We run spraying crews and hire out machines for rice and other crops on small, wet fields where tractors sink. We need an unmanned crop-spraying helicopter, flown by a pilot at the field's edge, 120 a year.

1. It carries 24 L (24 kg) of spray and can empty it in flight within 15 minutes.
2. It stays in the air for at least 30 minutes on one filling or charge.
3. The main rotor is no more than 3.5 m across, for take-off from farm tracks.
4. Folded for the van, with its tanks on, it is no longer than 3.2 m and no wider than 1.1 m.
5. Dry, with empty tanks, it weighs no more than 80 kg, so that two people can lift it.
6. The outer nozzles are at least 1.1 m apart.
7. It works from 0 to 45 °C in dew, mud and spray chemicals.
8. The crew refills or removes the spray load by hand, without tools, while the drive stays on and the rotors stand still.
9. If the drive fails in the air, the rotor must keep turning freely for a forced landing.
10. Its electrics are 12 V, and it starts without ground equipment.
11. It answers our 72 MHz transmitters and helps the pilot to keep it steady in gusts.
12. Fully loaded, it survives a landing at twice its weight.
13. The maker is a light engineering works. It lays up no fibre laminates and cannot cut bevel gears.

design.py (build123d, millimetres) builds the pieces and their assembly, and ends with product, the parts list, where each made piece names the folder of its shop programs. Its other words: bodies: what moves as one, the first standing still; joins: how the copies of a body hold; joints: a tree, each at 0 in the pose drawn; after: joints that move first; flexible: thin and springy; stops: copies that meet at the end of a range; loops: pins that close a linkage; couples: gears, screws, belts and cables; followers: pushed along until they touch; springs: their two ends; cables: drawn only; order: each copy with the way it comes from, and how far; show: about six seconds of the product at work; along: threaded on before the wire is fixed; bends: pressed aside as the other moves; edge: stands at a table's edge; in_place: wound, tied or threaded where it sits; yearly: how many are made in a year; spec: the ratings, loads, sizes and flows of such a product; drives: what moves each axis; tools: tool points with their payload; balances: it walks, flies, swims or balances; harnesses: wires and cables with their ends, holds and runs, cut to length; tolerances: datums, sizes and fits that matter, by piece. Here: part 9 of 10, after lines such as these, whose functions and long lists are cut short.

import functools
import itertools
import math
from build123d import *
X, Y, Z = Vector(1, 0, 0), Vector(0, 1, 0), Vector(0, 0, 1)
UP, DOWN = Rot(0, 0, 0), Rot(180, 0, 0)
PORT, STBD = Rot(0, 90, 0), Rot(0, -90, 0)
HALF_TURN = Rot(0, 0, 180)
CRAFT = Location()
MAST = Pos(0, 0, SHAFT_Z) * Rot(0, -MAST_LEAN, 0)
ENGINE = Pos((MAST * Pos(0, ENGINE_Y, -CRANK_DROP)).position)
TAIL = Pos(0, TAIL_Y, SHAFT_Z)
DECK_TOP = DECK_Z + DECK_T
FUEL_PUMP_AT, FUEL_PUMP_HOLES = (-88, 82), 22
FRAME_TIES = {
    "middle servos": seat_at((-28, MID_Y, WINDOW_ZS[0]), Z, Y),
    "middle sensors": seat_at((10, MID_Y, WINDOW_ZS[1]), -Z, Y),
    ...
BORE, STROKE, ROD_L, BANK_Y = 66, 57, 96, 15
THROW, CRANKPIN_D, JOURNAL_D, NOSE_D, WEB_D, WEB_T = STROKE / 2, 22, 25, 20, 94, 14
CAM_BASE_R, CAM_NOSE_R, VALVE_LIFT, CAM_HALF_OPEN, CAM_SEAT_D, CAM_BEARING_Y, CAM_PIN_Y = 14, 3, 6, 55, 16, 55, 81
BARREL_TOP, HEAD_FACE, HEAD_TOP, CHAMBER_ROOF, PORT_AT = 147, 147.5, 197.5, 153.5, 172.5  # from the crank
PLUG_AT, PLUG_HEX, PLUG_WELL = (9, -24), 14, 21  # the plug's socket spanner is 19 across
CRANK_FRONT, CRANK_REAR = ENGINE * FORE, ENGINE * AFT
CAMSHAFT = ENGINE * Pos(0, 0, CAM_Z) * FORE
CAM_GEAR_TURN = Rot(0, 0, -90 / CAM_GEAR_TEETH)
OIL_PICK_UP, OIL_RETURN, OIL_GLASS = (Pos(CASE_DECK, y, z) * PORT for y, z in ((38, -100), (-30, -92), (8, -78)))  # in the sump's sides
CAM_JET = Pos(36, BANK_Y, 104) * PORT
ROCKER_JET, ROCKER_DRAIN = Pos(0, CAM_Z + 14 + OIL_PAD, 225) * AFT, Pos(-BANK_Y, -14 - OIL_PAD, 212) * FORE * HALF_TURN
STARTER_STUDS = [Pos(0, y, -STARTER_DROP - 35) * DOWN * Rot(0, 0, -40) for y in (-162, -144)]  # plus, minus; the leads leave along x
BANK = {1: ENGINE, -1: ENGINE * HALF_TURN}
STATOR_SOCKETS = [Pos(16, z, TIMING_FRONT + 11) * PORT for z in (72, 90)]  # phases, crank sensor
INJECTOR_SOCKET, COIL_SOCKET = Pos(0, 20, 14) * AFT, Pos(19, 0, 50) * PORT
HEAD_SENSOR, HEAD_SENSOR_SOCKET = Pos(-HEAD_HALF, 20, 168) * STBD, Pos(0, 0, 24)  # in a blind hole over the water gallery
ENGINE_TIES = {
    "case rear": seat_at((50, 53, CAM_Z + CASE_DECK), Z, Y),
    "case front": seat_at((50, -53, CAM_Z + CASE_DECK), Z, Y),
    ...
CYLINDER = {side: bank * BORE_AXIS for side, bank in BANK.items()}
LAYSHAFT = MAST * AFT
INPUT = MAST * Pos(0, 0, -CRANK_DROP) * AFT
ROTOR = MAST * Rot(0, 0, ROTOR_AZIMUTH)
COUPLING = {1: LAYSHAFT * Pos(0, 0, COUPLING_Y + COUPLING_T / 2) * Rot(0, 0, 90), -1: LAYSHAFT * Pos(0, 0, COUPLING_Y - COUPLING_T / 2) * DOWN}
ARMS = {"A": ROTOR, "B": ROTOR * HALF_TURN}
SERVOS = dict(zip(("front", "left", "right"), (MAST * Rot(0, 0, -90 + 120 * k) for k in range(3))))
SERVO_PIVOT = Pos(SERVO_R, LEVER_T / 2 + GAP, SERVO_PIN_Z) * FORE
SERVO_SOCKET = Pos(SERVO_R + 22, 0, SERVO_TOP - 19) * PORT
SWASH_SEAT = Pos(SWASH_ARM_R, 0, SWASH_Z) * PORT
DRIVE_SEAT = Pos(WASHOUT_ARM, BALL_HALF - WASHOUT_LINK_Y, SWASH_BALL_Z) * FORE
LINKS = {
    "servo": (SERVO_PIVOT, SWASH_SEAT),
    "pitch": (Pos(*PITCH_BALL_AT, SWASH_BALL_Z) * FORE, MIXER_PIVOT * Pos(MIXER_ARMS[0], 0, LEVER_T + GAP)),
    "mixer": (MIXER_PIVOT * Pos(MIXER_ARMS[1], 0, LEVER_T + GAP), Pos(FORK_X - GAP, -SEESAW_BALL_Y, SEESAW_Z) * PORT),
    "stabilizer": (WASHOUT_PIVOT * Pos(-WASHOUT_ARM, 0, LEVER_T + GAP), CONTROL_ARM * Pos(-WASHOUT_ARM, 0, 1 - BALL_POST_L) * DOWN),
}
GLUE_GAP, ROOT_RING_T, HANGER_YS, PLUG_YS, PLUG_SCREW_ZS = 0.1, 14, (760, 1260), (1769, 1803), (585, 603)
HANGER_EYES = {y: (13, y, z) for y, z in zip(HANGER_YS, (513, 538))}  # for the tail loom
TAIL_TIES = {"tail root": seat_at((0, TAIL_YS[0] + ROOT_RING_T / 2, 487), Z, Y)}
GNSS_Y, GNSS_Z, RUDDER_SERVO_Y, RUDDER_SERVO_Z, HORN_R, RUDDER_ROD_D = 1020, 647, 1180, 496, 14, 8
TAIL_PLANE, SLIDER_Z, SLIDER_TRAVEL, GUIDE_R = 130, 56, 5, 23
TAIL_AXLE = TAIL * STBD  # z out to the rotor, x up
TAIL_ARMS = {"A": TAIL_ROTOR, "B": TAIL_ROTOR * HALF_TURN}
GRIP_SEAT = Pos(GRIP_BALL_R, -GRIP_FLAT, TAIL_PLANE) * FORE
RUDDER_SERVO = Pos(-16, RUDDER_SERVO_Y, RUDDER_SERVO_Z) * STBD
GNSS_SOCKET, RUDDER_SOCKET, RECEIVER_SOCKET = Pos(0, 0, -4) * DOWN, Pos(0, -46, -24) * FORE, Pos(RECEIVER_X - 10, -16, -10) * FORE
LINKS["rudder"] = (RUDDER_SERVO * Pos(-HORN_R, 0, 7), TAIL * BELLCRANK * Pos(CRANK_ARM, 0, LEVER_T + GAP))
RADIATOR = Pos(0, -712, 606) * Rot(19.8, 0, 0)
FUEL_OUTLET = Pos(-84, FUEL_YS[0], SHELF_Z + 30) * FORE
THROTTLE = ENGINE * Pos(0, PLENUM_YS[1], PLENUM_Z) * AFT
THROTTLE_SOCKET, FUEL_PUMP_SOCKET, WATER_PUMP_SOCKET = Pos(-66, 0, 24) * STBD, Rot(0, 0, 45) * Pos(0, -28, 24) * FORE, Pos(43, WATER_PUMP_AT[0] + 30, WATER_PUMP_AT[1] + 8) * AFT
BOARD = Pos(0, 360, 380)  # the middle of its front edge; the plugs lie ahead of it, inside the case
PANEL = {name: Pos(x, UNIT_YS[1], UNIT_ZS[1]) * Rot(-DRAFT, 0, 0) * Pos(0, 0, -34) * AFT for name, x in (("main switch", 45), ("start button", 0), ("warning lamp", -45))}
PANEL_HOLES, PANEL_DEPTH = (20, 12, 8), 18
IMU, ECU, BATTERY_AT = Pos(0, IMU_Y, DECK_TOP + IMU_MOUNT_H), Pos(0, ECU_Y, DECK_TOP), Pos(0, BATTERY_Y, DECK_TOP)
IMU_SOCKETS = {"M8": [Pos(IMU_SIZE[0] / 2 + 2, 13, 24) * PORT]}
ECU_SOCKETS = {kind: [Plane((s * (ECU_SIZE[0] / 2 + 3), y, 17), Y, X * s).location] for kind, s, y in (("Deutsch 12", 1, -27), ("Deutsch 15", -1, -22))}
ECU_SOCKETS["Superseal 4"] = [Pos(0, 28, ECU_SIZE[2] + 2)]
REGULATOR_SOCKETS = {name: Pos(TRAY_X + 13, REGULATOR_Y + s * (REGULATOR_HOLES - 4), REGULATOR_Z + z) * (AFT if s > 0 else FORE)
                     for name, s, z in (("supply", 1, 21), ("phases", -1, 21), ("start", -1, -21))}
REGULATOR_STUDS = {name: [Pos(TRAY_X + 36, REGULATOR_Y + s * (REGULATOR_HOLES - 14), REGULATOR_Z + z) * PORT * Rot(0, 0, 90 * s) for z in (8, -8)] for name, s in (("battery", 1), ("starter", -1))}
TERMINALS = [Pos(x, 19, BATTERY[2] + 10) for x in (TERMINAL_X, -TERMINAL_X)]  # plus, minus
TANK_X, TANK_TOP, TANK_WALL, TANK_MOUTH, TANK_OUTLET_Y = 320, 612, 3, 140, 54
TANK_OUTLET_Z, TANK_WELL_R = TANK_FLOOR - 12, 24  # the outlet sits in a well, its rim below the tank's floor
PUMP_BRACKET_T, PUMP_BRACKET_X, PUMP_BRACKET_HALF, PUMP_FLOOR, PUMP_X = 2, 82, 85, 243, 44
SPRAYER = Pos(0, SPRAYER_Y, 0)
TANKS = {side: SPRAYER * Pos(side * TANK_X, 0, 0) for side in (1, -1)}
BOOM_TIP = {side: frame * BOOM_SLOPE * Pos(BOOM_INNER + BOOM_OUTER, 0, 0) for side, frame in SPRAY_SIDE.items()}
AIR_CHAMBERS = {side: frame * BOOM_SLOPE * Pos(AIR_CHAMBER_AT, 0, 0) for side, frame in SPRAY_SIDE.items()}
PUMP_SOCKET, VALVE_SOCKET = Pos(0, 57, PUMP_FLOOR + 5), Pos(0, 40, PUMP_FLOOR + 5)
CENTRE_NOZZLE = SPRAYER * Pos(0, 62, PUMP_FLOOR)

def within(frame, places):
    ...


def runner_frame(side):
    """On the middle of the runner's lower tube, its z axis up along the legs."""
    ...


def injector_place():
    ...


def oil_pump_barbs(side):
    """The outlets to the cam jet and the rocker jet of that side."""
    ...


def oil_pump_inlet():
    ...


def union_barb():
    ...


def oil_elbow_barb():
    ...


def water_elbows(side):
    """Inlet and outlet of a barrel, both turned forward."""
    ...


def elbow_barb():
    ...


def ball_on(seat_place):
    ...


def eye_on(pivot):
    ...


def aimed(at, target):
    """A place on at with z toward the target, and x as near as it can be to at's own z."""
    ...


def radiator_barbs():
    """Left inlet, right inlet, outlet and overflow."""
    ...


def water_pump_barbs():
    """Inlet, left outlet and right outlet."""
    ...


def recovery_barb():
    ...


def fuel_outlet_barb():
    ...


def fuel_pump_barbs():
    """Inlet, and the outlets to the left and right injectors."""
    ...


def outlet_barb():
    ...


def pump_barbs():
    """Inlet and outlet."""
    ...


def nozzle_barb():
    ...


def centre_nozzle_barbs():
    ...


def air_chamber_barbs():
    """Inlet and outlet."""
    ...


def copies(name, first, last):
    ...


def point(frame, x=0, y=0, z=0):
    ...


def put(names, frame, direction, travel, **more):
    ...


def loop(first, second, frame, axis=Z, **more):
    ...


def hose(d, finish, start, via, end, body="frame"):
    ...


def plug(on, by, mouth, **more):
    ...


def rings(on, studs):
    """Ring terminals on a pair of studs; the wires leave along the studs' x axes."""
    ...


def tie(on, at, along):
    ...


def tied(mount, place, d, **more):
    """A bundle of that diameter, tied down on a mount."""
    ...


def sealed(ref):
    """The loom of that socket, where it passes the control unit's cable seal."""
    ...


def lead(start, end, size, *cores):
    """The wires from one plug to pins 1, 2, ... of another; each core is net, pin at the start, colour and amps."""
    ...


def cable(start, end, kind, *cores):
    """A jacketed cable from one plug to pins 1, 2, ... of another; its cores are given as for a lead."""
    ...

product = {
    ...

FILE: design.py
    "loops": [
        loop("left rod", "left piston", CYLINDER[1] * Pos(0, 0, THROW + ROD_L), X),
        loop("right rod", "right piston", CYLINDER[-1] * Pos(0, 0, THROW + ROD_L), X),
        loop("front servo link", "lower swash ring", SERVOS["front"] * ball_on(SWASH_SEAT), type="ball"),
        loop("left servo link", "lower swash ring", SERVOS["left"] * ball_on(LINKS["servo"][1]), type="ball"),
        loop("right servo link", "lower swash ring", SERVOS["right"] * ball_on(LINKS["servo"][1]), type="ball"),
        loop("washout link A", "upper swash ring", ARMS["A"] * ball_on(DRIVE_SEAT), type="ball"),
        loop("washout link B", "upper swash ring", ARMS["B"] * ball_on(DRIVE_SEAT), type="ball"),
        loop("stabilizer link A", "stabilizer", ARMS["A"] * ball_on(LINKS["stabilizer"][1]), type="ball"),
        loop("pitch link A", "mixer A", ARMS["A"] * ball_on(LINKS["pitch"][1]), type="ball"),
        loop("mixer link A", "seesaw", ARMS["A"] * ball_on(LINKS["mixer"][1]), type="ball"),
        loop("stabilizer link B", "stabilizer", ARMS["B"] * ball_on(LINKS["stabilizer"][1]), type="ball"),
        loop("pitch link B", "mixer B", ARMS["B"] * ball_on(LINKS["pitch"][1]), type="ball"),
        loop("mixer link B", "seesaw", ARMS["B"] * ball_on(LINKS["mixer"][1]), type="ball"),
        loop("pitch ring", "pitch sleeve", TAIL_AXLE * Pos(0, 0, SLIDER_Z + 5.5)),
        loop("tail link A", "tail holder A", TAIL_ARMS["A"] * ball_on(GRIP_SEAT), type="ball"),
        loop("tail link B", "tail holder B", TAIL_ARMS["B"] * ball_on(GRIP_SEAT), type="ball"),
        loop("pitch ring", "bellcrank", TAIL_AXLE * Pos(0, 0, SLIDER_Z + 5.5) * Pos(-GUIDE_R - 2, 0, 0), X, type="slot", along=[0, 1, 0]),
        loop("rudder rod", "bellcrank", CRAFT * ball_on(LINKS["rudder"][1]), type="ball"),
    ],
    "followers": [
        {"joint": "left inlet tappet", "between": ["Tappet-1", "Cam lobe-3"], "toward": -1},
        {"joint": "left inlet rocker", "between": ["Rocker-1", "Lash cap-1"], "toward": -1},
        {"joint": "left inlet valve", "between": ["Valve-1", "Rocker-1"], "toward": -1},
        {"joint": "left exhaust tappet", "between": ["Tappet-2", "Cam lobe-2"], "toward": -1},
        {"joint": "left exhaust rocker", "between": ["Rocker-2", "Lash cap-2"], "toward": -1},
        {"joint": "left exhaust valve", "between": ["Valve-2", "Rocker-2"], "toward": -1},
        {"joint": "right inlet tappet", "between": ["Tappet-3", "Cam lobe-1"], "toward": -1},
        {"joint": "right inlet rocker", "between": ["Rocker-3", "Lash cap-3"], "toward": -1},
        {"joint": "right inlet valve", "between": ["Valve-3", "Rocker-3"], "toward": -1},
        {"joint": "right exhaust tappet", "between": ["Tappet-4", "Cam lobe-2"], "toward": -1},
        {"joint": "right exhaust rocker", "between": ["Rocker-4", "Lash cap-4"], "toward": -1},
        {"joint": "right exhaust valve", "between": ["Valve-4", "Rocker-4"], "toward": -1},
    ],
    "drives": [
        {"joint": "main rotor", "by": ["Cylinder liner-1", "Piston-1"], "rated": 210, "peak": 228, "speed": 5000},
        {"joint": "front servo", "by": ["Sliding servo-1", "Servo ram-1"], "rated": 400, "peak": 600, "speed": 50},
        {"joint": "left servo", "by": ["Sliding servo-2", "Servo ram-2"], "rated": 400, "peak": 600, "speed": 50},
        {"joint": "right servo", "by": ["Sliding servo-3", "Servo ram-3"], "rated": 400, "peak": 600, "speed": 50},
        {"joint": "rudder", "by": ["Rudder servo-1", "Rudder servo horn-1"], "rated": 1.5, "peak": 3, "speed": 400},
        {"joint": "throttle", "by": ["Throttle body-1", "Throttle plate-1"], "rated": 1, "peak": 2, "speed": 400},
    ],
    "bends": [
        ["Mast boot-1", "Upper swash ring-1"],
        ["Mast boot-1", "Swash ball race-1"],
        ["Teeter damper-1", "Rotor hub-1"],
        ["Teeter damper-2", "Rotor hub-1"],
    ],
    # Supply rails. The generator (12 V, 600 W) and the battery (12 V, 6 Ah) meet in the regulator, which feeds the control board by the supply lead, 14 A in flight, fused at 20 A.
    # The start button closes the starter relay in the regulator, which feeds the starter by the starter lead: 45 A while it cranks, 150 A over compression.
    # The main switch (panel harness) holds relay K1; opening it cuts every rail below, and so stops the engine and all drives.
    #   +12V_SERVO, 7.5 A: three sliding servos (J2, servo loom) and the rudder servo (J3, tail loom), each with its own driver and potentiometer
    #   +12V_ENGINE, 10 A: engine controller (J5, sensor loom); it drives injectors, coils, throttle, fuel and water pump and reads the crank, engine temperature and intake sensors (engine looms)
    #   +12V_SPRAY, 7.5 A: both spray pumps and the centre valve, switched by Q1 to Q3 (J4, sprayer loom)
    #   +12V_AUX, 1.1 A: attitude sensor (J5), satellite antenna and receiver (J3), all on the CAN bus, and the warning lamp (J6)
    # Oil goes from the sump through pump and filter to four jets, one over the cams and rod of each bank and one in each rocker box, which drains back to the sump
    # Hoses for coolant, oil, fuel and spray; each end has a hose clip, which is not drawn
    "cables": [
        hose(16, "black rubber", RADIATOR * radiator_barbs()[2], [], water_pump_barbs()[0]),
        hose(8, "black rubber", RADIATOR * radiator_barbs()[3], [], recovery_barb()),
        hose(16, "black rubber", water_pump_barbs()[1], [(52, -424, 478), (92, -370, 466)], water_elbows(1)[0] * elbow_barb()),
        hose(16, "black rubber", water_elbows(1)[1] * elbow_barb(), [(112, -400, 640)], RADIATOR * radiator_barbs()[0]),
        hose(16, "black rubber", water_pump_barbs()[2], [(-52, -424, 478), (-92, -370, 466)], water_elbows(-1)[0] * elbow_barb()),
        hose(16, "black rubber", water_elbows(-1)[1] * elbow_barb(), [(-112, -400, 640)], RADIATOR * radiator_barbs()[1]),
        hose(11, "black rubber", ENGINE * OIL_PICK_UP * union_barb(), [(112, -228, 440), (122, -200, 490), (112, -189, 560), (78, -189, 596)], ENGINE * oil_pump_inlet()),
        hose(8, "black rubber", ENGINE * oil_pump_barbs(1)[0], [(80, -198, 626), (104, -228, 634), (88, -258, 638)], BANK[1] * CAM_JET * union_barb()),
        hose(8, "black rubber", ENGINE * oil_pump_barbs(-1)[0], [(-76, -200, 626), (-100, -244, 634), (-84, -287, 638)], BANK[-1] * CAM_JET * union_barb()),
        hose(8, "black rubber", ENGINE * oil_pump_barbs(1)[1], [(120, -188, 640), (192, -218, 672), (222, -254, 668)], CYLINDER[1] * ROCKER_JET * union_barb()),
        hose(8, "black rubber", ENGINE * oil_pump_barbs(-1)[1], [(-116, -192, 640), (-192, -240, 672), (-218, -283, 668)], CYLINDER[-1] * ROCKER_JET * union_barb()),
        *(hose(11, "black rubber", CYLINDER[side] * ROCKER_DRAIN * oil_elbow_barb(), [point(bank, 196, -54, -38), point(bank, 160, -58, -80), point(bank, 122, -36, -96)], bank * OIL_RETURN * union_barb())
          for side, bank in BANK.items()),
        hose(9, "black rubber", FUEL_OUTLET * fuel_outlet_barb(), [(-86, 106, 585)], Pos(*FUEL_PUMP_AT, DECK_TOP) * fuel_pump_barbs()[0]),
        hose(9, "black rubber", Pos(*FUEL_PUMP_AT, DECK_TOP) * fuel_pump_barbs()[1], [(6, 44, 503), (44, 10, 505), (96, -84, 526), (150, -128, 546)], CYLINDER[1] * injector_place() * Pos(0, 0, 36)),
        hose(9, "black rubber", Pos(*FUEL_PUMP_AT, DECK_TOP) * fuel_pump_barbs()[2], [(-146, 10, 500), (-138, -130, 470), (-130, -240, 452), (-128, -372, 464), (-128, -428, 512), (-156, -424, 545)], CYLINDER[-1] * injector_place() * Pos(0, 0, 36)),
        hose(11, "#d9a868 rubber", TANKS[1] * Pos(0, TANK_OUTLET_Y, TANK_OUTLET_Z) * outlet_barb(), [(200, 108, 280), (130, 178, 262), (62, 182, 232)], SPRAYER * Pos(1 * PUMP_X, 0, 0) * pump_barbs()[0]),
        hose(11, "#d9a868 rubber", SPRAYER * Pos(1 * PUMP_X, 0, 0) * pump_barbs()[1], [(62, 176, 196), (22, 216, 197), (-12, 176, 198)], CENTRE_NOZZLE * centre_nozzle_barbs()[1]),
        hose(11, "#d9a868 rubber", CENTRE_NOZZLE * centre_nozzle_barbs()[0], [(16, 196, 216), (90, 204, 212), (130, 130, 226), (136, 66, 232)], AIR_CHAMBERS[1] * air_chamber_barbs()[0]),
        hose(11, "#d9a868 rubber", AIR_CHAMBERS[1] * air_chamber_barbs()[1], [(340, 48, 238), (460, 62, 226)], BOOM_TIP[1] * nozzle_barb(), "left boom"),
        hose(11, "#d9a868 rubber", TANKS[-1] * Pos(0, TANK_OUTLET_Y, TANK_OUTLET_Z) * HALF_TURN * outlet_barb(), [(-200, 108, 280), (-130, 178, 262), (-62, 182, 232)], SPRAYER * Pos(-1 * PUMP_X, 0, 0) * pump_barbs()[0]),
        hose(11, "#d9a868 rubber", SPRAYER * Pos(-1 * PUMP_X, 0, 0) * pump_barbs()[1], [(-56, 166, 200), (-104, 176, 208), (-130, 126, 224), (-136, 66, 232)], AIR_CHAMBERS[-1] * air_chamber_barbs()[0]),
        hose(11, "#d9a868 rubber", AIR_CHAMBERS[-1] * air_chamber_barbs()[1], [(-340, 48, 238), (-460, 62, 226)], BOOM_TIP[-1] * nozzle_barb(), "right boom"),
    ],
    "stops": [
        {"joint": "left boom fold", "at": 0, "between": ["Boom knuckle-1", "Boom fork-1"]},
        {"joint": "left boom fold", "at": 90, "between": ["Boom knuckle-1", "Boom fork-1"]},
        {"joint": "right boom fold", "at": 0, "between": ["Boom knuckle-2", "Boom fork-2"]},
        {"joint": "right boom fold", "at": 90, "between": ["Boom knuckle-2", "Boom fork-2"]},
    ],
    "harnesses": [
        {
            "name": "Panel",
            "after": "Control board-1",
            "ends": {
                "ctl": {"board": "Control board-1", "ref": "J6"},
                "main": plug("Main switch-1", "solder", PANEL["main switch"] * Pos(0, 0, -PANEL_DEPTH) * DOWN, pitch=4),
                "start": plug("Start button-1", "solder", PANEL["start button"] * Pos(0, 0, -PANEL_DEPTH) * DOWN, pitch=4),
                "lamp": plug("Warning lamp-1", "solder", PANEL["warning lamp"] * Pos(0, 0, -PANEL_DEPTH) * DOWN, pitch=4),
            },
            "holds": {"y": {"at": [0, 498, 409], "along": [0, 1, 0]}},
            "runs": [
                {"via": ["ctl", 40, "y"], "cover": "braid"},
                {"via": ["y", 70, "main"], "cover": "braid"},
                {"via": ["y", 47, "start"], "cover": "braid"},
                {"via": ["y", 70, "lamp"], "cover": "braid"},
            ],
            "cables": [
                cable("ctl", "main", "2x0.25", ("SWITCH_IN", 1, "red", 0.1), ("SWITCH_OUT", 2, "orange", 0.1)),
                cable("ctl", "start", "2x0.25", ("START", 3, "white", 0.01), ("GND", 4, "black", 0.01)),
                cable("ctl", "lamp", "2x0.25", ("+12V_AUX", 5, "red", 0.02), ("LAMP", 6, "blue", 0.02)),
            ],
        },
        {
            "name": "Battery lead",
            "after": "Battery strap-1",
            "ends": {
                "plus": plug("Battery-1", "ring M5", BATTERY_AT * TERMINALS[0] * PORT * HALF_TURN),
                "minus": plug("Battery-1", "ring M5", BATTERY_AT * TERMINALS[1] * Rot(0, 0, -30) * PORT * HALF_TURN),
                "reg": rings("Regulator-1", REGULATOR_STUDS["battery"]),
            },
            "holds": {"y": {"at": [104, 208, 545], "along": [1, 0, -0.4]}, "side": tied("Tie mount-5", FRAME_TIES["side battery"] * HALF_TURN, 13)},
            "runs": [
                {"via": ["plus", 55, "y"], "cover": "braid"},
                {"via": ["minus", 150, [20, 202, 560], "y"], "cover": "braid"},
                {"via": ["y", 290, [140, 196, 470], [134, 150, 380], "side", 100, "reg"], "cover": "braid"},
            ],
            "wires": [["VBAT", "plus.1", "reg.1", "AWG8 red silicone", 45], ["GND", "minus.1", "reg.2", "AWG8 black silicone", 45]],
        },
        {
            "name": "Starter lead",
            "after": "Tie mount-14",
            "ends": {"reg": rings("Regulator-1", REGULATOR_STUDS["starter"]), "motor": rings("Starter motor-1", within(ENGINE, STARTER_STUDS))},
            "holds": {"side": tied("Tie mount-14", FRAME_TIES["side starter"], 13), "sump": tied("Tie mount-20", ENGINE * ENGINE_TIES["sump"], 13)},
            "runs": [{"via": ["reg", 92, "side", 145, [96, -232, 398], "sump", 165, [62, -366, 426], "motor"], "cover": "braid"}],
            "wires": [["STARTER", "reg.1", "motor.1", "AWG8 red silicone", 45], ["GND", "reg.2", "motor.2", "AWG8 black silicone", 45]],
        },
        {
            "name": "Supply lead",
            "after": "Fuel pump-1",
            "ends": {"reg": plug("Regulator-1", "XT60", REGULATOR_SOCKETS["supply"], keyed="male"), "ctl": {"board": "Control board-1", "ref": "J1"}},
            "holds": {
                "arm": tied("Tie mount-3", FRAME_TIES["middle supply"], 7),
                "deck": tied("Tie mount-8", FRAME_TIES["deck supply"], 7),
                "floor": tied("Tie mount-6", FRAME_TIES["floor supply"], 7),
                "rear": sealed("J1"),
            },
            "runs": [{"via": ["reg", 47, "arm", 140, [121, 90, 408], "deck", 200, "floor", 115, "rear", 15.5, "ctl"], "cover": "braid"}],
            "wires": [*lead("reg", "ctl", "AWG14", ("GND", 1, "black silicone", 14), ("VBAT", 2, "red silicone", 14))],
        },
        {
            "name": "Generator",
            "after": "Tie mount-19",
            "ends": {"gen": plug("Generator stator-1", "MR60", CRANK_FRONT * STATOR_SOCKETS[0]), "reg": plug("Regulator-1", "MR60", REGULATOR_SOCKETS["phases"])},
            "holds": {
                "cover": tied("Tie mount-19", ENGINE * ENGINE_TIES["timing cover"], 8),
                "case": tied("Tie mount-17", ENGINE * ENGINE_TIES["case left"], 8),
                "frame": tied("Tie mount-4", FRAME_TIES["front generator"] * HALF_TURN, 8),
            },
            "runs": [{"via": ["gen", 74, [67, -377, 611], "cover", 135, "case", 260, [96, -176, 590], [132, -158, 500], "frame", 70, "reg"], "cover": "braid"}],
            "wires": [*lead("gen", "reg", "AWG14", ("U", 1, "yellow silicone", 20), ("V", 2, "white silicone", 20), ("W", 3, "blue silicone", 20))],
        },
        {
            "name": "Left engine loom",
            "after": "@left stay",
            "ends": {
                "ecu": plug("Engine controller-1", "Deutsch 12", ECU * ECU_SOCKETS["Deutsch 12"][0], keyed="A"),
                "inj": plug("Injector-1", "Superseal 2", CYLINDER[1] * injector_place() * INJECTOR_SOCKET, keyed="grey"),
                "coil": plug("Ignition coil-1", "Superseal 2", CYLINDER[1] * Pos(*PLUG_AT, PORT_AT) * COIL_SOCKET, keyed="black"),
                "pump": plug("Water pump-1", "Superseal 2", WATER_PUMP_SOCKET),
                "crank": plug("Generator stator-1", "M8 3", CRANK_FRONT * STATOR_SOCKETS[1]),
                "heat": plug("Temperature sensor-1", "Superseal 2", CYLINDER[1] * HEAD_SENSOR * HEAD_SENSOR_SOCKET, keyed="green"),
                "reg": plug("Regulator-1", "M8 3", REGULATOR_SOCKETS["start"]),
            },
            "holds": {
                "y1": {"at": [118, -108, 464], "along": [1, -1, 0]},
                "deck": tied("Tie mount-10", FRAME_TIES["deck left"] * HALF_TURN, 9),
                "y2": {"at": [112, -190, 560], "along": [0, 0, 1]},
                "rear": tied("Tie mount-15", ENGINE * ENGINE_TIES["case rear"] * HALF_TURN, 7),
                "front": tied("Tie mount-16", ENGINE * ENGINE_TIES["case front"] * HALF_TURN, 7),
                "y3": {"at": [84, -378, 656], "along": [0.3, -0.6, -1]},
            },
            "runs": [
                {"via": ["ecu", 40, "y1", 46, "deck", 135, [120, -186, 490], "y2", 155, "rear", 110, "front", 66, "y3", 130, [44, -412, 590], "pump"], "cover": "braid"},
                {"via": ["y1", 180, [146, -130, 440], [140, -158, 370], "reg"], "cover": "braid"},
                {"via": ["y2", 125, [150, -198, 618], "inj"], "cover": "braid"},
                {"via": ["y2", 190, [160, -186, 590], [226, -198, 540], "coil"], "cover": "braid"},
                {"via": ["y3", 52, "crank"], "cover": "braid"},
                {"via": ["y3", 175, [124, -392, 630], [162, -394, 580], "heat"], "cover": "braid"},
            ],
            "cables": [
                cable("ecu", "inj", "2x0.34", ("INJ_L+", 1, "red", 1), ("INJ_L-", 2, "grey", 1)),
                cable("ecu", "coil", "2x0.34", ("COIL_L+", 3, "red", 2), ("COIL_L-", 4, "orange", 2)),
                cable("ecu", "pump", "2x0.34", ("WATER+", 5, "red", 2), ("WATER-", 6, "blue", 2)),
                cable("ecu", "crank", "2x0.34", ("CRANK+", 7, "white", 0.01), ("CRANK-", 8, "green", 0.01)),
                cable("ecu", "reg", "2x0.34", ("STARTER+", 9, "brown", 0.05), ("STARTER-", 10, "black", 0.05)),
                cable("ecu", "heat", "2x0.34", ("ENGINE_TEMP+", 11, "green", 0.01), ("ENGINE_TEMP-", 12, "black", 0.01)),
            ],
        },
        {
            "name": "Right engine loom",
            "after": "Screw M4x8, thread lock-8",
            "ends": {
                "ecu": plug("Engine controller-1", "Deutsch 15", ECU * ECU_SOCKETS["Deutsch 15"][0], keyed="B"),
                "inj": plug("Injector-2", "Superseal 2", CYLINDER[-1] * injector_place() * INJECTOR_SOCKET, keyed="grey", after="Tie mount-19"),
                "coil": plug("Ignition coil-2", "Superseal 2", CYLINDER[-1] * Pos(*PLUG_AT, PORT_AT) * COIL_SOCKET, keyed="black", after="Tie mount-19"),
                "fuel": plug("Fuel pump-1", "Superseal 2", Pos(*FUEL_PUMP_AT, DECK_TOP) * FUEL_PUMP_SOCKET),
                "throttle": plug("Throttle body-1", "M8 8", THROTTLE * THROTTLE_SOCKET, after="Throttle body-1"),
            },
            "holds": {
                "y1": {"at": [-118, -108, 464], "along": [-1, -1, 0]},
                "edge": tied("Tie mount-11", FRAME_TIES["deck right"] * HALF_TURN, 8),
                "y2": {"at": [-86, -186, 606], "along": [0.3, 0, 1]},
                "case": tied("Tie mount-18", ENGINE * ENGINE_TIES["case right"] * HALF_TURN, 6, after="Tie mount-19"),
                "deck": tied("Tie mount-12", FRAME_TIES["deck fuel"], 4),
                "y3": {"at": [-165, -345, 640], "along": [-0.3, -0.5, -1]},
            },
            "runs": [
                {"via": ["ecu", 40, "y1", 46, "edge", 185, [-120, -186, 490], [-102, -188, 550], "y2", 58, "case", 170, [-100, -290, 644], "y3", 56, "inj"], "cover": "braid"},
                {"via": ["y3", 170, [-222, -368, 550], "coil"], "cover": "braid"},
                {"via": ["y2", 130, [-122, -216, 680], "throttle"], "cover": "braid"},
                {"via": ["y1", 120, [-124, -80, 466], "deck", 95, [-44, 12, 462], "fuel"], "cover": "braid"},
            ],
            "cables": [
                cable("ecu", "inj", "2x0.34", ("INJ_R+", 1, "red", 1), ("INJ_R-", 2, "grey", 1)),
                cable("ecu", "coil", "2x0.34", ("COIL_R+", 3, "red", 2), ("COIL_R-", 4, "orange", 2)),
                cable("ecu", "fuel", "2x0.34", ("FUEL+", 5, "red", 1.5), ("FUEL-", 6, "blue", 1.5)),
                cable("ecu", "throttle", "7x0.34", ("MOTOR+", 7, "brown", 1), ("MOTOR-", 8, "violet", 1), ("SENSE_5V", 9, "pink", 0.02), ("SENSE_GND", 10, "black", 0.02), ("POSITION", 11, "white", 0.01), ("PRESSURE", 12, "green", 0.01), ("AIR_TEMP", 13, "yellow", 0.01)),
            ],
        },
        {
            "name": "Servo loom",
            "after": "Sliding servo-3",
            "ends": {
                "ctl": {"board": "Control board-1", "ref": "J2"},
                "front": plug("Sliding servo-1", "M8 3", SERVOS["front"] * SERVO_SOCKET, keyed="by length"),
                "left": plug("Sliding servo-2", "M8 3", SERVOS["left"] * SERVO_SOCKET, keyed="by length"),
                "right": plug("Sliding servo-3", "M8 3", SERVOS["right"] * SERVO_SOCKET, keyed="by length"),
            },
            "holds": {
                "rear": sealed("J2"),
                "deck": tied("Tie mount-9", FRAME_TIES["deck servos"] * HALF_TURN, 8),
                "mid": tied("Tie mount-1", FRAME_TIES["middle servos"] * HALF_TURN, 8),
                "y1": {"at": [-28, -8, 470], "along": [0, 0, 1]},
                "lh": tie("Middle bulkhead-1", (96, 20, 532), X + Z),
                "rh": tie("Middle bulkhead-1", (-96, 21, 524), Z - X),
                "y2": {"at": [118, 14, 640], "along": [0, 0, 1]},
            },
            "runs": [
                {"via": ["ctl", 25, "rear", 160, "deck", 170, "mid", 120, "y1", 150, "lh", 120, "y2", 155, [120, 66, 720], "left"], "cover": "braid"},
                {"via": ["y1", 100, [-68, 6, 502], "rh", 255, [-122, 30, 600], [-130, 66, 712], "right"], "cover": "braid"},
                {"via": ["y2", 275, [84, -90, 715], [30, -138, 748], "front"], "cover": "braid"},
            ],
            "cables": [
                cable("ctl", "front", "3x0.34", ("+12V_SERVO", 6, "red", 2), ("GND", 1, "black", 2), ("FRONT", 4, "white", 0.01)),
                cable("ctl", "left", "3x0.34", ("+12V_SERVO", 7, "red", 2), ("GND", 2, "black", 2), ("LEFT", 5, "white", 0.01)),
                cable("ctl", "right", "3x0.34", ("+12V_SERVO", 8, "red", 2), ("GND", 3, "black", 2), ("RIGHT", 10, "white", 0.01)),
            ],
        },
        {
            "name": "Sensor loom",
            "after": "Fuel pump-1",
            "ends": {
                "ctl": {"board": "Control board-1", "ref": "J5", "amps": 8.5},  # the engine's pins take Micro-Fit terminals for 0.75 mm2
                "imu": plug("Attitude sensor-1", "M8 4", IMU * IMU_SOCKETS["M8"][0]),
                "ecu": plug("Engine controller-1", "Superseal 4", ECU * ECU_SOCKETS["Superseal 4"][0]),
            },
            "holds": {
                "rear": sealed("J5"),
                "y": {"at": [32, 190, 400], "along": [0, -1, 0]},
                "mid": tied("Tie mount-2", FRAME_TIES["middle sensors"] * HALF_TURN, 5),
                "deck": tied("Tie mount-13", FRAME_TIES["deck sensor"], 4),
            },
            "runs": [
                {"via": ["ctl", 25, "rear", 145, "y", 170, "mid", 232, [6, -8, 445], [2, -22, 512], "ecu"], "cover": "braid"},
                {"via": ["y", 110, [44, 138, 432], "deck", 73, "imu"], "cover": "braid"},
            ],
            "cables": [
                cable("ctl", "imu", "4x0.25 screened", ("+12V_AUX", 1, "red", 0.1), ("GND", 2, "black", 0.1), ("CANH", 3, "yellow", 0.05), ("CANL", 4, "green", 0.05)),
                cable("ctl", "ecu", "4x0.75 screened", ("+12V_ENGINE", 5, "red", 6.6), ("GND", 6, "black", 6.6), ("CANH", 7, "yellow", 0.05), ("CANL", 8, "green", 0.05)),
            ],
        },
        {
            "name": "Sprayer loom",
            "after": "Fuel pump-1",
            "ends": {
                "ctl": {"board": "Control board-1", "ref": "J4"},
                "left": plug("Spray pump-1", "M8 3", SPRAYER * Pos(PUMP_X, 0, 0) * PUMP_SOCKET, keyed="by length", after="@pump unit"),
                "right": plug("Spray pump-2", "M8 3", SPRAYER * Pos(-PUMP_X, 0, 0) * PUMP_SOCKET, keyed="by length", after="@pump unit"),
                "valve": plug("Centre nozzle valve-1", "M8 4", SPRAYER * VALVE_SOCKET, after="@pump unit"),
            },
            "holds": {
                "rear": sealed("J4"),
                "floor": tied("Tie mount-7", FRAME_TIES["floor sprayer"] * HALF_TURN, 8),
                "y": {"at": [0, 140, 318], "along": [0, -1, 0]},
            },
            "runs": [
                {"via": ["ctl", 25, "rear", 120, "floor", 105, "y", 90, "valve"], "cover": "braid"},
                {"via": ["y", 85, "left"], "cover": "braid"},
                {"via": ["y", 85, "right"], "cover": "braid"},
            ],
            "cables": [
                cable("ctl", "left", "2x0.5", ("+12V_SPRAY", 1, "red", 3), ("PUMP_L", 4, "blue", 3)),
                cable("ctl", "right", "2x0.5", ("+12V_SPRAY", 2, "red", 3), ("PUMP_R", 5, "blue", 3)),
                cable("ctl", "valve", "2x0.5", ("+12V_SPRAY", 3, "red", 0.5), ("VALVE", 6, "blue", 0.5)),
            ],
        },
        {
            "name": "Tail loom",
            "after": "@tail body",
            "ends": {
                "ctl": {"board": "Control board-1", "ref": "J3"},
                "gnss": plug("Satellite antenna-1", "JST PA 4", Pos(0, GNSS_Y, GNSS_Z) * GNSS_SOCKET),
                "rudder": plug("Rudder servo-1", "M8 3", RUDDER_SERVO * RUDDER_SOCKET, after="Lock nut M4-4"),
                "radio": plug("Receiver-1", "M8 4", TAIL * RECEIVER_SOCKET, after="Stone guard-1"),
            },
            "holds": {
                "rear": sealed("J3"),
                "root": tied("Tie mount-21", TAIL_TIES["tail root"], 8),
                "y1": {"at": [14, 960, 522], "along": [0, 1, 0]},
            },
            "runs": [
                {
                    "via": [
                        "ctl",
                        25,
                        "rear",
                        175,
                        [2, 266, 441],
                        "root",
                        670,
                        list(HANGER_EYES[HANGER_YS[0]]),
                        "y1",
                        910,
                        list(HANGER_EYES[HANGER_YS[1]]),
                        [14, 1400, 535],
                        [12, 1540, 542],
                        [3, 1655, 555],
                        [0, 1690, 542],
                        [40, 1730, 528],
                        "radio",
                    ],
                    "cover": "braid",
                },
                {"via": ["y1", 155, [28, 1010, 595], "gnss"], "cover": "braid"},
                {"via": ["y1", 160, [10, 1030, 526], [10, 1050, 511], "rudder"], "cover": "braid"},
            ],
            "cables": [
                cable("ctl", "gnss", "4x0.25 screened", ("+12V_AUX", 1, "red", 0.1), ("GND", 2, "black", 0.1), ("CANH", 3, "yellow", 0.05), ("CANL", 4, "green", 0.05)),
                cable("ctl", "radio", "4x0.25 screened", ("+12V_AUX", 7, "red", 0.1), ("GND", 8, "black", 0.1), ("CANH", 9, "yellow", 0.05), ("CANL", 10, "green", 0.05)),
                cable("ctl", "rudder", "3x0.34", ("+12V_SERVO", 12, "red", 1.5), ("GND", 6, "black", 1.5), ("RUDDER", 5, "white", 0.01)),
            ],
        },
    ],
    "order": [
        {"put": ["Frame tray-1"]},
        put("Tie mount-5", FRAME_TIES["side battery"], Z, 8),
        put("Tie mount-6", FRAME_TIES["floor supply"], Z, 8),
        put("Tie mount-7", FRAME_TIES["floor sprayer"], Z, 8),
        put(copies("Clinch nut M5", 1, 4), CRAFT, Z, 10),
        {"group": "front bulkhead", "steps": [
            {"put": ["Front bulkhead-1"]},
            put("Tie mount-4", FRAME_TIES["front generator"], Z, 8),
        ]},
        put("@front bulkhead", CRAFT, Z, 80),
        {"group": "middle bulkhead", "steps": [
            {"put": ["Middle bulkhead-1"]},
            put("Tie mount-1", FRAME_TIES["middle servos"], Z, 8),
            put("Tie mount-2", FRAME_TIES["middle sensors"], Z, 8),
            put("Tie mount-3", FRAME_TIES["middle supply"], Z, 8),
        ]},
        put("@middle bulkhead", CRAFT, Z, 80),
        put("Rear bulkhead-1", CRAFT, Z, 80),
        put(copies("Button screw M5x12", 1, 6), CRAFT, X, 15),
        put(copies("Button screw M5x12", 7, 12), CRAFT, -X, 15),
        {"group": "deck", "steps": [
            {"put": ["Deck-1"]},
            put("Tie mount-8", FRAME_TIES["deck supply"], Z, 8),
            put("Tie mount-9", FRAME_TIES["deck servos"], Z, 8),
            put("Tie mount-10", FRAME_TIES["deck left"], Z, 8),
            put("Tie mount-11", FRAME_TIES["deck right"], Z, 8),
            put("Tie mount-12", FRAME_TIES["deck fuel"], Z, 8),
            put("Tie mount-13", FRAME_TIES["deck sensor"], Z, 8),
        ]},
        put("@deck", CRAFT, Z, 220),
        put(copies("Button screw M5x12", 13, 18) + copies("Button screw M5x12", 30, 31), CRAFT, Z, 15),
        put(copies("Side rail", 1, 2), CRAFT, -Y, 600),
        put(copies("Screw M5x12, thread lock", 1, 6), CRAFT, Z, 15),
        put(copies("Tube plug", 1, 2), CRAFT, -Y, 14),
        put(copies("Tube plug", 3, 4), CRAFT, Y, 14),
        put(copies("Leg beam", 1, 2), CRAFT, -Z, 60),
        put(copies("Leg", 1, 4), CRAFT, -Z, 60),
        put(copies("Screw M6x55, thread lock", 1, 8), CRAFT, -Z, 58),
        {"group": "left runner", "steps": [
            {"put": ["Runner-1"]},
            put("Wheel plate-1", runner_frame(1), X, 20),
            put("Wheel axle-1", runner_frame(1), -X, 30),
            put("Wheel-1", runner_frame(1), -X, 30),
            put("Wheel plate-2", runner_frame(1), -X, 20),
            put(copies("Screw M5x35, thread lock", 1, 3), runner_frame(1), X, 38),
            put(copies("Lock nut M5", 1, 3), runner_frame(1), -X, 15),
        ]},
        put("@left runner", runner_frame(1), X, 60),
        put(copies("Runner saddle", 1, 2), runner_frame(1), X, 40),
        put(copies("Runner shoe", 1, 2), runner_frame(1), X, 40),
        put(copies("Screw M5x16, thread lock", 1, 6), runner_frame(1), X, 19),
        put(copies("Screw M5x35, thread lock", 4, 5), runner_frame(1), X, 38),
        {"group": "right runner", "steps": [
            {"put": ["Runner-2"]},
            put("Wheel plate-3", runner_frame(-1), X, 20),
            put("Wheel axle-2", runner_frame(-1), -X, 30),
            put("Wheel-2", runner_frame(-1), -X, 30),
            put("Wheel plate-4", runner_frame(-1), -X, 20),
            put(copies("Screw M5x35, thread lock", 6, 8), runner_frame(-1), X, 38),
            put(copies("Lock nut M5", 4, 6), runner_frame(-1), -X, 15),
        ]},
        put("@right runner", runner_frame(-1), -X, 60),
        put(copies("Runner saddle", 3, 4), runner_frame(-1), -X, 40),
        put(copies("Runner shoe", 3, 4), runner_frame(-1), -X, 40),
        put(copies("Screw M5x16, thread lock", 7, 12), runner_frame(-1), -X, 19),
        put(copies("Screw M5x35, thread lock", 9, 10), runner_frame(-1), -X, 38),

        {"group": "control unit", "steps": [
            {"put": ["Control case-1"]},
            put(copies("Rubber mount", 1, 4), CRAFT, -Z, 10),
            put(copies("Button screw M4x8", 1, 4), CRAFT, Z, 75),
            put("Main switch-1", PANEL["main switch"], Z, 22),
            put("Start button-1", PANEL["start button"], Z, 22),
            put("Warning lamp-1", PANEL["warning lamp"], Z, 22),
            {"put": ["Control board-1"], "path": [[0, 0, 2], [0, 14, 0], [0, 0, 50]]},
            put(copies("Tapping screw 2.9x9.5", 1, 6), BOARD, Z, 12.5),
            put("Cable seal-1", CRAFT, Z, 70),
        ]},
        put("@control unit", CRAFT, Z, 80),
        put(copies("Screw M4x6, thread lock", 1, 4), CRAFT, -Z, 9),
        put("Regulator-1", CRAFT, X, 15),
        put(copies("Screw M5x16, thread lock", 13, 14), CRAFT, X, 19),
        put("Lock nut M5-7", CRAFT, -X, 100),
        put("Lock nut M5-8", CRAFT, -X, 100),
        put(copies("Sensor mount", 1, 4), CRAFT, Z, 10),
        put("Attitude sensor-1", CRAFT, Z, 20),
        put(copies("Screw M4x8, thread lock", 1, 4), CRAFT, Z, 11),
        put("Engine controller-1", CRAFT, Z, 20),
        put("Fuel pump-1", CRAFT, Z, 20),
        put(copies("Screw M4x8, thread lock", 5, 8), CRAFT, Z, 120),
        {"group": "left crankcase", "steps": [
            {"put": ["Crankcase half-1"]},
            put("Tappet-1", CYLINDER[1], -Z, 80),
            put("Tappet-2", CYLINDER[1], -Z, 80),
        ]},
        {"group": "crankshaft", "steps": [
            {"put": ["Centre web-1"]},
            put("Crankpin-1", BANK[1], Y, 30),
            put("Big-end needle cage-1", BANK[1], Y, 40),
            put("Connecting rod-1", BANK[1], Y, 40),
            put("Small-end bush-1", BANK[1], Y, 20),
            put("Rear crank half-1", CRANK_REAR, Z, 30),
            put(["Bearing NJ205 inner ring-1", "Bearing NJ205 outer ring-1"], CRANK_REAR, Z, 100),
            put("Crankpin-2", BANK[-1], Y, 30),
            put("Big-end needle cage-2", BANK[-1], Y, 40),
            put("Connecting rod-2", BANK[-1], Y, 40),
            put("Small-end bush-2", BANK[-1], Y, 20),
            put("Front crank half-1", CRANK_FRONT, Z, 30),
            put(["Bearing NJ205 inner ring-2", "Bearing NJ205 outer ring-2"], CRANK_FRONT, Z, 100),
            put("Seal carrier-1", CRANK_FRONT, Z, 90),
            put("Seal carrier-2", CRANK_REAR, Z, 90),
        ]},
        {"group": "camshaft", "steps": [
            {"put": ["Camshaft-1"]},
            put("Cam lobe-1", CAMSHAFT, -Z, 110),
            put("Cam lobe-2", CAMSHAFT, -Z, 110),
            put("Cam lobe-3", CAMSHAFT, -Z, 110),
            put(["Bearing 6001 inner ring-1", "Bearing 6001 outer ring-1"], CAMSHAFT, Z, 40),
            put(["Bearing 6001 inner ring-2", "Bearing 6001 outer ring-2"], CAMSHAFT, -Z, 20),
            put("Cam gear-1", CAMSHAFT, Z, 30),
            put("Pin 4x20-1", CAMSHAFT * CAM_GEAR_TURN * Pos(-10, 0, CAM_PIN_Y) * PORT, Z, 25),
        ]},
        {"group": "right crankcase", "steps": [
            {"put": ["Crankcase half-2"]},
            put("Tappet-3", CYLINDER[-1], -Z, 80),
            put("Tappet-4", CYLINDER[-1], -Z, 80),
        ]},
        {"group": "flywheel", "steps": [
            {"put": ["Generator rotor-1"]},
            put("Starter ring gear-1", CRANK_FRONT, -Z, 15),
        ]},
        {"group": "left piston", "steps": [
            {"put": ["Piston-1"]},
            put("Oil ring-1", CYLINDER[1], Z, 20),
            put("Piston ring-1", CYLINDER[1], Z, 20),
            put("Piston ring-2", CYLINDER[1], Z, 20),
        ]},
        {"group": "left barrel", "steps": [
            {"put": ["Cylinder barrel-1"]},
            put("Cylinder liner-1", CYLINDER[1], Z, 100),
            put("Hose elbow-1", CRAFT, -Z, 12),
            put("Hose elbow-2", CRAFT, Z, 12),
        ]},
        {"group": "left head", "steps": [
            {"put": ["Cylinder head-1"]},
            put(copies("Valve guide", 1, 2), CYLINDER[1], Z, 30),
            put(copies("Valve seat", 1, 2), CYLINDER[1], -Z, 15),
            put("Valve-1", CYLINDER[1], -Z, 90),
            put("Valve spring-1", CYLINDER[1], Z, 40),
            put("Spring retainer-1", CYLINDER[1], Z, 20),
            put("Valve collet-1", CYLINDER[1], Y, 12, aside={"Spring retainer-1": [-6.5, 0, 0]}),
            put("Valve collet-2", CYLINDER[1], -Y, 12, aside={"Spring retainer-1": [-6.5, 0, 0]}),
            put("Valve-2", CYLINDER[1], -Z, 90),
            put("Valve spring-2", CYLINDER[1], Z, 40),
            put("Spring retainer-2", CYLINDER[1], Z, 20),
            put("Valve collet-3", CYLINDER[1], Y, 12, aside={"Spring retainer-2": [-6.5, 0, 0]}),
            put("Valve collet-4", CYLINDER[1], -Y, 12, aside={"Spring retainer-2": [-6.5, 0, 0]}),
        ]},
        {"group": "right piston", "steps": [
            {"put": ["Piston-2"]},
            put("Oil ring-2", CYLINDER[-1], Z, 20),
            put("Piston ring-3", CYLINDER[-1], Z, 20),
            put("Piston ring-4", CYLINDER[-1], Z, 20),
        ]},
        {"group": "right barrel", "steps": [
            {"put": ["Cylinder barrel-2"]},
            put("Cylinder liner-2", CYLINDER[-1], Z, 100),
            put("Hose elbow-3", CRAFT, -Z, 12),
            put("Hose elbow-4", CRAFT, Z, 12),
        ]},
        {"group": "right head", "steps": [
            {"put": ["Cylinder head-2"]},
            put(copies("Valve guide", 3, 4), CYLINDER[-1], Z, 30),
            put(copies("Valve seat", 3, 4), CYLINDER[-1], -Z, 15),
            put("Valve-3", CYLINDER[-1], -Z, 90),
            put("Valve spring-3", CYLINDER[-1], Z, 40),
            put("Spring retainer-3", CYLINDER[-1], Z, 20),
            put("Valve collet-5", CYLINDER[-1], Y, 12, aside={"Spring retainer-3": [6.5, 0, 0]}),
            put("Valve collet-6", CYLINDER[-1], -Y, 12, aside={"Spring retainer-3": [6.5, 0, 0]}),
            put("Valve-4", CYLINDER[-1], -Z, 90),
            put("Valve spring-4", CYLINDER[-1], Z, 40),
            put("Spring retainer-4", CYLINDER[-1], Z, 20),
            put("Valve collet-7", CYLINDER[-1], Y, 12, aside={"Spring retainer-4": [6.5, 0, 0]}),
            put("Valve collet-8", CYLINDER[-1], -Y, 12, aside={"Spring retainer-4": [6.5, 0, 0]}),
        ]},
        {"group": "left inlet rocker", "steps": [
            {"put": ["Rocker-1"]},
            put("Rocker bush-1", CYLINDER[1], X, 15),
        ]},
        {"group": "left exhaust rocker", "steps": [
            {"put": ["Rocker-2"]},
            put("Rocker bush-2", CYLINDER[1], -X, 15),
        ]},
        {"group": "right inlet rocker", "steps": [
            {"put": ["Rocker-3"]},
            put("Rocker bush-3", CYLINDER[-1], X, 15),
        ]},
        {"group": "right exhaust rocker", "steps": [
            {"put": ["Rocker-4"]},
            put("Rocker bush-4", CYLINDER[-1], -X, 15),
        ]},
        {"group": "layshaft", "steps": [
            {"put": ["Layshaft-1"]},
            put("Bevel pinion-1", MAST, -Y, 70),
            put("Shim 25x32-1", LAYSHAFT, -Z, 50),
            put(["Bearing 6205 inner ring-1", "Bearing 6205 outer ring-1"], LAYSHAFT, -Z, 50),
            put("Spur wheel-1", LAYSHAFT, -Z, 30),
            put("Washer 5.3x27-1", LAYSHAFT, -Z, 10),
            put("Button screw M5x12-19", LAYSHAFT, -Z, 15),
        ]},
        {"group": "coupling", "steps": [
            {"put": ["Coupling disc-1"]},
            put("Coupling flange-1", COUPLING[-1], Z, 10),
            put("Coupling flange-2", COUPLING[1], Z, 10),
            put(copies("Coupling screw, thread lock", 1, 2), COUPLING[-1], -Z, 17),
            put(copies("Coupling screw, thread lock", 3, 4), COUPLING[1], -Z, 17),
        ]},
        {"group": "input shaft", "steps": [
            {"put": ["Input shaft-1"]},
            put(["Bearing 6002 inner ring-1", "Bearing 6002 outer ring-1"], INPUT, Z, 20),
            put(["Bearing 6004 inner ring-1", "Bearing 6004 outer ring-1"], INPUT, -Z, 40),
        ]},
        {"group": "clutch drum", "steps": [
            {"put": ["Clutch drum-1"]},
            put("Freewheel-1", INPUT, Z, 20),
            put("Freewheel hub-1", INPUT, Z, 20),
        ]},
        {"group": "clutch housing", "steps": [
            {"put": ["Clutch housing-1"]},
            put("@input shaft", INPUT, Z, 70),
            put("Lip seal 20x35-1", INPUT, -Z, 70),
            put("@clutch drum", INPUT, -Z, 70),  # the input shaft's free rear end stands on the anvil
        ]},
        {"group": "mast", "steps": [
            {"put": ["Mast tower-1"]},
            put(["Bearing 6205 inner ring-2", "Bearing 6205 outer ring-2"], MAST, Z, 30),
            put("Mast-1", ROTOR, Z, 170),
            put("Mast sleeve-1", MAST, -Z, 150),
            put(["Bearing 6205 inner ring-3", "Bearing 6205 outer ring-3"], MAST, -Z, 40),
            put("Shim 25x32-2", MAST, -Z, 30),
            put("Crown wheel-1", ROTOR, -Z, 30),
            put("Washer 8.4x28-2", MAST * DOWN, Z, 10),
            put("Screw M8x16, thread lock-3", MAST * DOWN, Z, 19),
            put("Lip seal 30x52-1", MAST, Z, 220),
        ]},
        {"group": "transmission", "steps": [
            {"put": ["Gear case-1"]},
            put("Drain plug-3", MAST, -Z, 10),
            put("@layshaft", LAYSHAFT, -Z, 260),
            put(["Bearing 6003 inner ring-1", "Bearing 6003 outer ring-1"], LAYSHAFT, Z, 60),
            put("Seal cap-1", LAYSHAFT, Z, 40),
            put(copies("Screw M4x16, thread lock", 1, 3), LAYSHAFT, Z, 19),
            put("Lip seal 24x35-1", LAYSHAFT, Z, 60),
            put("@coupling", LAYSHAFT, Z, 40),
            put("Pin 5x24-1", COUPLING[-1], Y, 29),
            put(copies("Pin 6x16", 5, 6), MAST, -Y, 21),
            put("@clutch housing", MAST, -Y, 70),
            put(copies("Screw M6x55, thread lock", 9, 12), MAST, -Y, 58),
            put(copies("Screw M6x35, thread lock", 1, 2), MAST, Y, 38),
            put("@mast", MAST, Z, 60),
            put(copies("Screw M6x16, thread lock", 5, 10), MAST, Z, 19),
            put("Breather-1", MAST, Z, 10),
            put(copies("Pin 6x16", 7, 8), ENGINE, -Y, 21),
        ]},
        {"group": "intake manifold", "steps": [
            {"put": ["Plenum-1"]},
            put("Intake pipe-1", BANK[1], X, 30),
            put("Port flange-1", CYLINDER[1], -Y, 10),
            put("Intake pipe-2", BANK[-1], X, 30),
            put("Port flange-2", CYLINDER[-1], -Y, 10),
        ]},
        {"group": "muffler", "steps": [
            {"put": ["Muffler shell-1"]},
            put("Muffler baffle-1", ENGINE, X, 110),
            put("Muffler baffle-2", ENGINE, -X, 120),
            put("Left muffler end-1", ENGINE, X, 20),
            put("Left exhaust pipe-1", BANK[1], X, 90),
            put("Port flange-3", CYLINDER[1], Y, 10),
            put("Right muffler end-1", ENGINE, -X, 20),
            put("Right exhaust pipe-1", BANK[-1], X, 90),
            put("Port flange-4", CYLINDER[-1], Y, 10),
            put("Tailpipe-1", ENGINE, -X, 170),
        ]},
        {"group": "power unit", "steps": [
            {"put": ["@left crankcase"]},
            put(copies("Pin 6x16", 1, 2), ENGINE, -X, 21),
            put("@crankshaft", ENGINE, -X, 200),
            put("@camshaft", ENGINE, -X, 80),
            put("@right crankcase", ENGINE, -X, 200),
            put(copies("Screw M6x75, thread lock", 1, 3), BANK[1], X, 78),
            put("Drain plug-1", BANK[1], -Z, 10),
            put(["Oil strainer-1", "Oil union-1", "Oil sight glass-1", "Oil jet-1"], BANK[1], X, 10),
            put(copies("Screw M6x75, thread lock", 4, 6), BANK[-1], X, 78),
            put("Drain plug-2", BANK[-1], -Z, 10),
            put(["Sump plug-1", "Oil union-2", "Oil sight glass-2", "Oil jet-2"], BANK[-1], X, 10),
            put("Lip seal 25x35-1", CRANK_REAR, Z, 60),
            put(copies("Pin 6x16", 3, 4), ENGINE, Y, 21),
            put("Engine plate-1", ENGINE, Y, 60),
            put(copies("Screw M6x16, thread lock", 1, 4), ENGINE, Y, 19),
            put(["Oil pump-1", "Oil pump shaft-1"], ENGINE, Y, 60),
            put(copies("Screw M5x12, thread lock", 7, 8), ENGINE, Y, 15),
            put("Key-1", CRANK_FRONT, X, 10),
            put("Crank gear-1", CRANK_FRONT, Z, 70),
            put("Timing cover-1", ENGINE, -Y, 80),
            put(copies("Button screw M6x40", 1, 4), ENGINE, -Y, 38),
            put("Lip seal 30x40-1", CRANK_FRONT, Z, 60),
            put("Oil filler cap-1", ENGINE, Z, 10),
            put("Key-2", CRANK_FRONT, X, 10),
            put("Generator stator-1", CRANK_FRONT, Z, 60),
            put(copies("Screw M5x30, thread lock", 1, 3), CRANK_FRONT, Z, 33),
            put("@flywheel", CRANK_FRONT, Z, 60),
            put("Washer 8.4x28-1", CRANK_FRONT, Z, 10),
            put("Screw M8x16, thread lock-1", CRANK_FRONT, Z, 19),
            put(["Starter motor-1", "Starter pinion-1"], ENGINE, -Z, 100),
            put(copies("Screw M6x20, thread lock", 1, 2), ENGINE, -Y, 23),
            put("@left piston", CYLINDER[1], Z, 50),
            put("Piston pin-1", CYLINDER[1], X, 70),
            put("Piston pin circlip-1", CYLINDER[1] * Pos(0, 0, THROW + ROD_L), X, 8),
            put("Piston pin circlip-2", CYLINDER[1] * Pos(0, 0, THROW + ROD_L), -X, 8),
            put("@left barrel", CYLINDER[1], Z, 110),
            put("Head gasket-1", CYLINDER[1], Z, 20),
            put("Fire ring-1", CYLINDER[1], Z, 20),
            put("@left head", CYLINDER[1], Z, 40),
            put(copies("Washer 8.4x15", 1, 4), CYLINDER[1], Z, 10),
            put(copies("Screw M8x150, thread lock", 1, 4), CYLINDER[1], Z, 153),
            put("Pushrod-1", CYLINDER[1], Z, 170),
            put("Lash cap-1", CYLINDER[1], Z, 10),
            put("@left inlet rocker", CYLINDER[1], X, 25),
            put("Pushrod-2", CYLINDER[1], Z, 170),
            put("Lash cap-2", CYLINDER[1], Z, 10),
            put("@left exhaust rocker", CYLINDER[1], -X, 25),
            put("Rocker shaft-1", CYLINDER[1], X, 50),
            put("E-clip 6-1", CYLINDER[1], -Y, 12),
            put("Rocker cover-1", CYLINDER[1], Z, 60),
            put(copies("Screw M5x12, thread lock", 9, 10), CYLINDER[1], Z, 15),
            put("Rocker oil jet-1", CYLINDER[1], Y, 10),
            put("Oil elbow-1", CYLINDER[1], -Y, 10),
            put("Spark plug-1", CYLINDER[1], Z, 50),
            put("Ignition coil-1", CYLINDER[1], Z, 50),
            put("Temperature sensor-1", CYLINDER[1], -X, 15),
            put("Injector-1", CYLINDER[1], X, 30),
            put("Screw M5x12, thread lock-11", CYLINDER[1], X, 15),
            put("@right piston", CYLINDER[-1], Z, 50),
            put("Piston pin-2", CYLINDER[-1], X, 70),
            put("Piston pin circlip-3", CYLINDER[-1] * Pos(0, 0, THROW + ROD_L), X, 8),
            put("Piston pin circlip-4", CYLINDER[-1] * Pos(0, 0, THROW + ROD_L), -X, 8),
            put("@right barrel", CYLINDER[-1], Z, 110),
            put("Head gasket-2", CYLINDER[-1], Z, 20),
            put("Fire ring-2", CYLINDER[-1], Z, 20),
            put("@right head", CYLINDER[-1], Z, 40),
            put(copies("Washer 8.4x15", 5, 8), CYLINDER[-1], Z, 10),
            put(copies("Screw M8x150, thread lock", 5, 8), CYLINDER[-1], Z, 153),
            put("Pushrod-3", CYLINDER[-1], Z, 170),
            put("Lash cap-3", CYLINDER[-1], Z, 10),
            put("@right inlet rocker", CYLINDER[-1], X, 25),
            put("Pushrod-4", CYLINDER[-1], Z, 170),
            put("Lash cap-4", CYLINDER[-1], Z, 10),
            put("@right exhaust rocker", CYLINDER[-1], -X, 25),
            put("Rocker shaft-2", CYLINDER[-1], X, 50),
            put("E-clip 6-2", CYLINDER[-1], -Y, 12),
            put("Rocker cover-2", CYLINDER[-1], Z, 60),
            put(copies("Screw M5x12, thread lock", 12, 13), CYLINDER[-1], Z, 15),
            put("Rocker oil jet-2", CYLINDER[-1], Y, 10),
            put("Oil elbow-2", CYLINDER[-1], -Y, 10),
            put("Spark plug-2", CYLINDER[-1], Z, 50),
            put("Ignition coil-2", CYLINDER[-1], Z, 50),
            put("Injector-2", CYLINDER[-1], X, 30),
            put("Screw M5x12, thread lock-14", CYLINDER[-1], X, 15),
            put("Key-3", CRANK_REAR, X, 10),
            put("Clutch hub-1", CRANK_REAR, Z, 40),
            put(copies("Clutch shoe", 1, 3), CRANK_REAR, Z, 30),
            put(copies("Clutch lining", 1, 3), CRANK_REAR, Z, 30),
            put("Garter spring-1", CRANK_REAR, Z, 20),
            put("Clutch cover-1", CRANK_REAR, Z, 20),
            put("Washer 8.4x28-5", CRANK_REAR, Z, 10),
            put("Screw M8x16, thread lock-2", CRANK_REAR, Z, 19),
            put("@transmission", CRAFT, Y, 60),
            put(copies("Washer 6.4x11", 1, 4), ENGINE, Y, 10),
            put(copies("Screw M6x75, thread lock", 7, 10), ENGINE, Y, 78),
            put(copies("Inlet gasket", 1, 2), ENGINE, Z, 10),
            put("@intake manifold", ENGINE, Z, 100),
            put(copies("Exhaust gasket", 1, 2), ENGINE, -Z, 10),
            put("@muffler", ENGINE, -Z, 200),
            put("Screw M5x14, thread lock-1", CYLINDER[1], Y, 15),
            put("Screw M5x14, thread lock-2", CYLINDER[1], -Y, 15),
            put("Screw M5x14, thread lock-3", CYLINDER[1], Y, 15),
            put("Screw M5x14, thread lock-4", CYLINDER[1], -Y, 15),
            put("Screw M5x14, thread lock-5", CYLINDER[-1], Y, 15),
            put("Screw M5x14, thread lock-6", CYLINDER[-1], -Y, 15),
            put("Screw M5x14, thread lock-7", CYLINDER[-1], Y, 15),
            put("Screw M5x14, thread lock-8", CYLINDER[-1], -Y, 15),
            {"put": ["Exhaust wrap-1"], "in_place": "wound"},
            {"put": ["Exhaust wrap-2"], "in_place": "wound"},
        ]},
        put("@power unit", CRAFT, Z, 300),
        put(copies("Screw M6x110, thread lock", 1, 2), MAST, Z, 113),
        put("Engine spacer-1", CRAFT, -X, 140),
        put("Engine spacer-2", CRAFT, X, 140),
        put(copies("Screw M8x45, thread lock", 1, 2), CRAFT, Y, 48),
        put("Tie mount-15", ENGINE * ENGINE_TIES["case rear"], Z, 8),
        put("Tie mount-16", ENGINE * ENGINE_TIES["case front"], Z, 8),
        put("Tie mount-17", ENGINE * ENGINE_TIES["case left"], Z, 8),
        put("Tie mount-18", ENGINE * ENGINE_TIES["case right"], Z, 8),
        put("Tie mount-19", ENGINE * ENGINE_TIES["timing cover"], Z, 8),
        put("Tie mount-20", ENGINE * ENGINE_TIES["sump"], Z, 8),
        put("Tie mount-14", FRAME_TIES["side starter"], Z, 8),
        put(["Sliding servo-1", "Servo ram-1"], SERVOS["front"], Z, 340),
        put(copies("Screw M5x12, thread lock", 15, 16), SERVOS["front"], Z, 15),
        put(["Sliding servo-2", "Servo ram-2"], SERVOS["left"], Z, 340),
        put(copies("Screw M5x12, thread lock", 17, 18), SERVOS["left"], Z, 15),
        put(["Sliding servo-3", "Servo ram-3"], SERVOS["right"], Z, 340),
        put(copies("Screw M5x12, thread lock", 19, 20), SERVOS["right"], Z, 15),
        {"group": "lower swash ring", "steps": [
            {"put": ["Lower swash ring-1"]},
            put(["Bearing 6810 inner ring-1", "Bearing 6810 outer ring-1"], MAST, Z, 20),
            put(copies("Button screw M5x8", 1, 3), SERVOS["front"], Z, 11),
        ]},
        {"group": "swashplate", "steps": [
            {"put": ["Upper swash ring-1"]},
            put(["Swash ball-1", "Swash ball race-1"], MAST, Z, 30),
            put("@lower swash ring", MAST, -Z, 30),
            put("Swash snap ring-1", ROTOR, -Z, 10),
        ]},
        put("@swashplate", MAST, Z, 160),
        {"group": "front servo link", "steps": [
            {"put": ["Link eye-1"]},
            put("Pivot bush-1", SERVOS["front"], -Y, 12),
            put("Stud M4x20-1", SERVOS["front"], Z, 15),
            put(["Rod end-1", "Rod end ball-1"], SERVOS["front"] * aimed(ball_on(SWASH_SEAT), eye_on(SERVO_PIVOT)), -Z, 15),
        ]},
        put("@front servo link", SERVOS["front"], X, 30),
        put("Pivot screw, thread lock-1", SERVOS["front"], -Y, 17),
        put("Screw M4x20, thread lock-1", SERVOS["front"], X, 23),
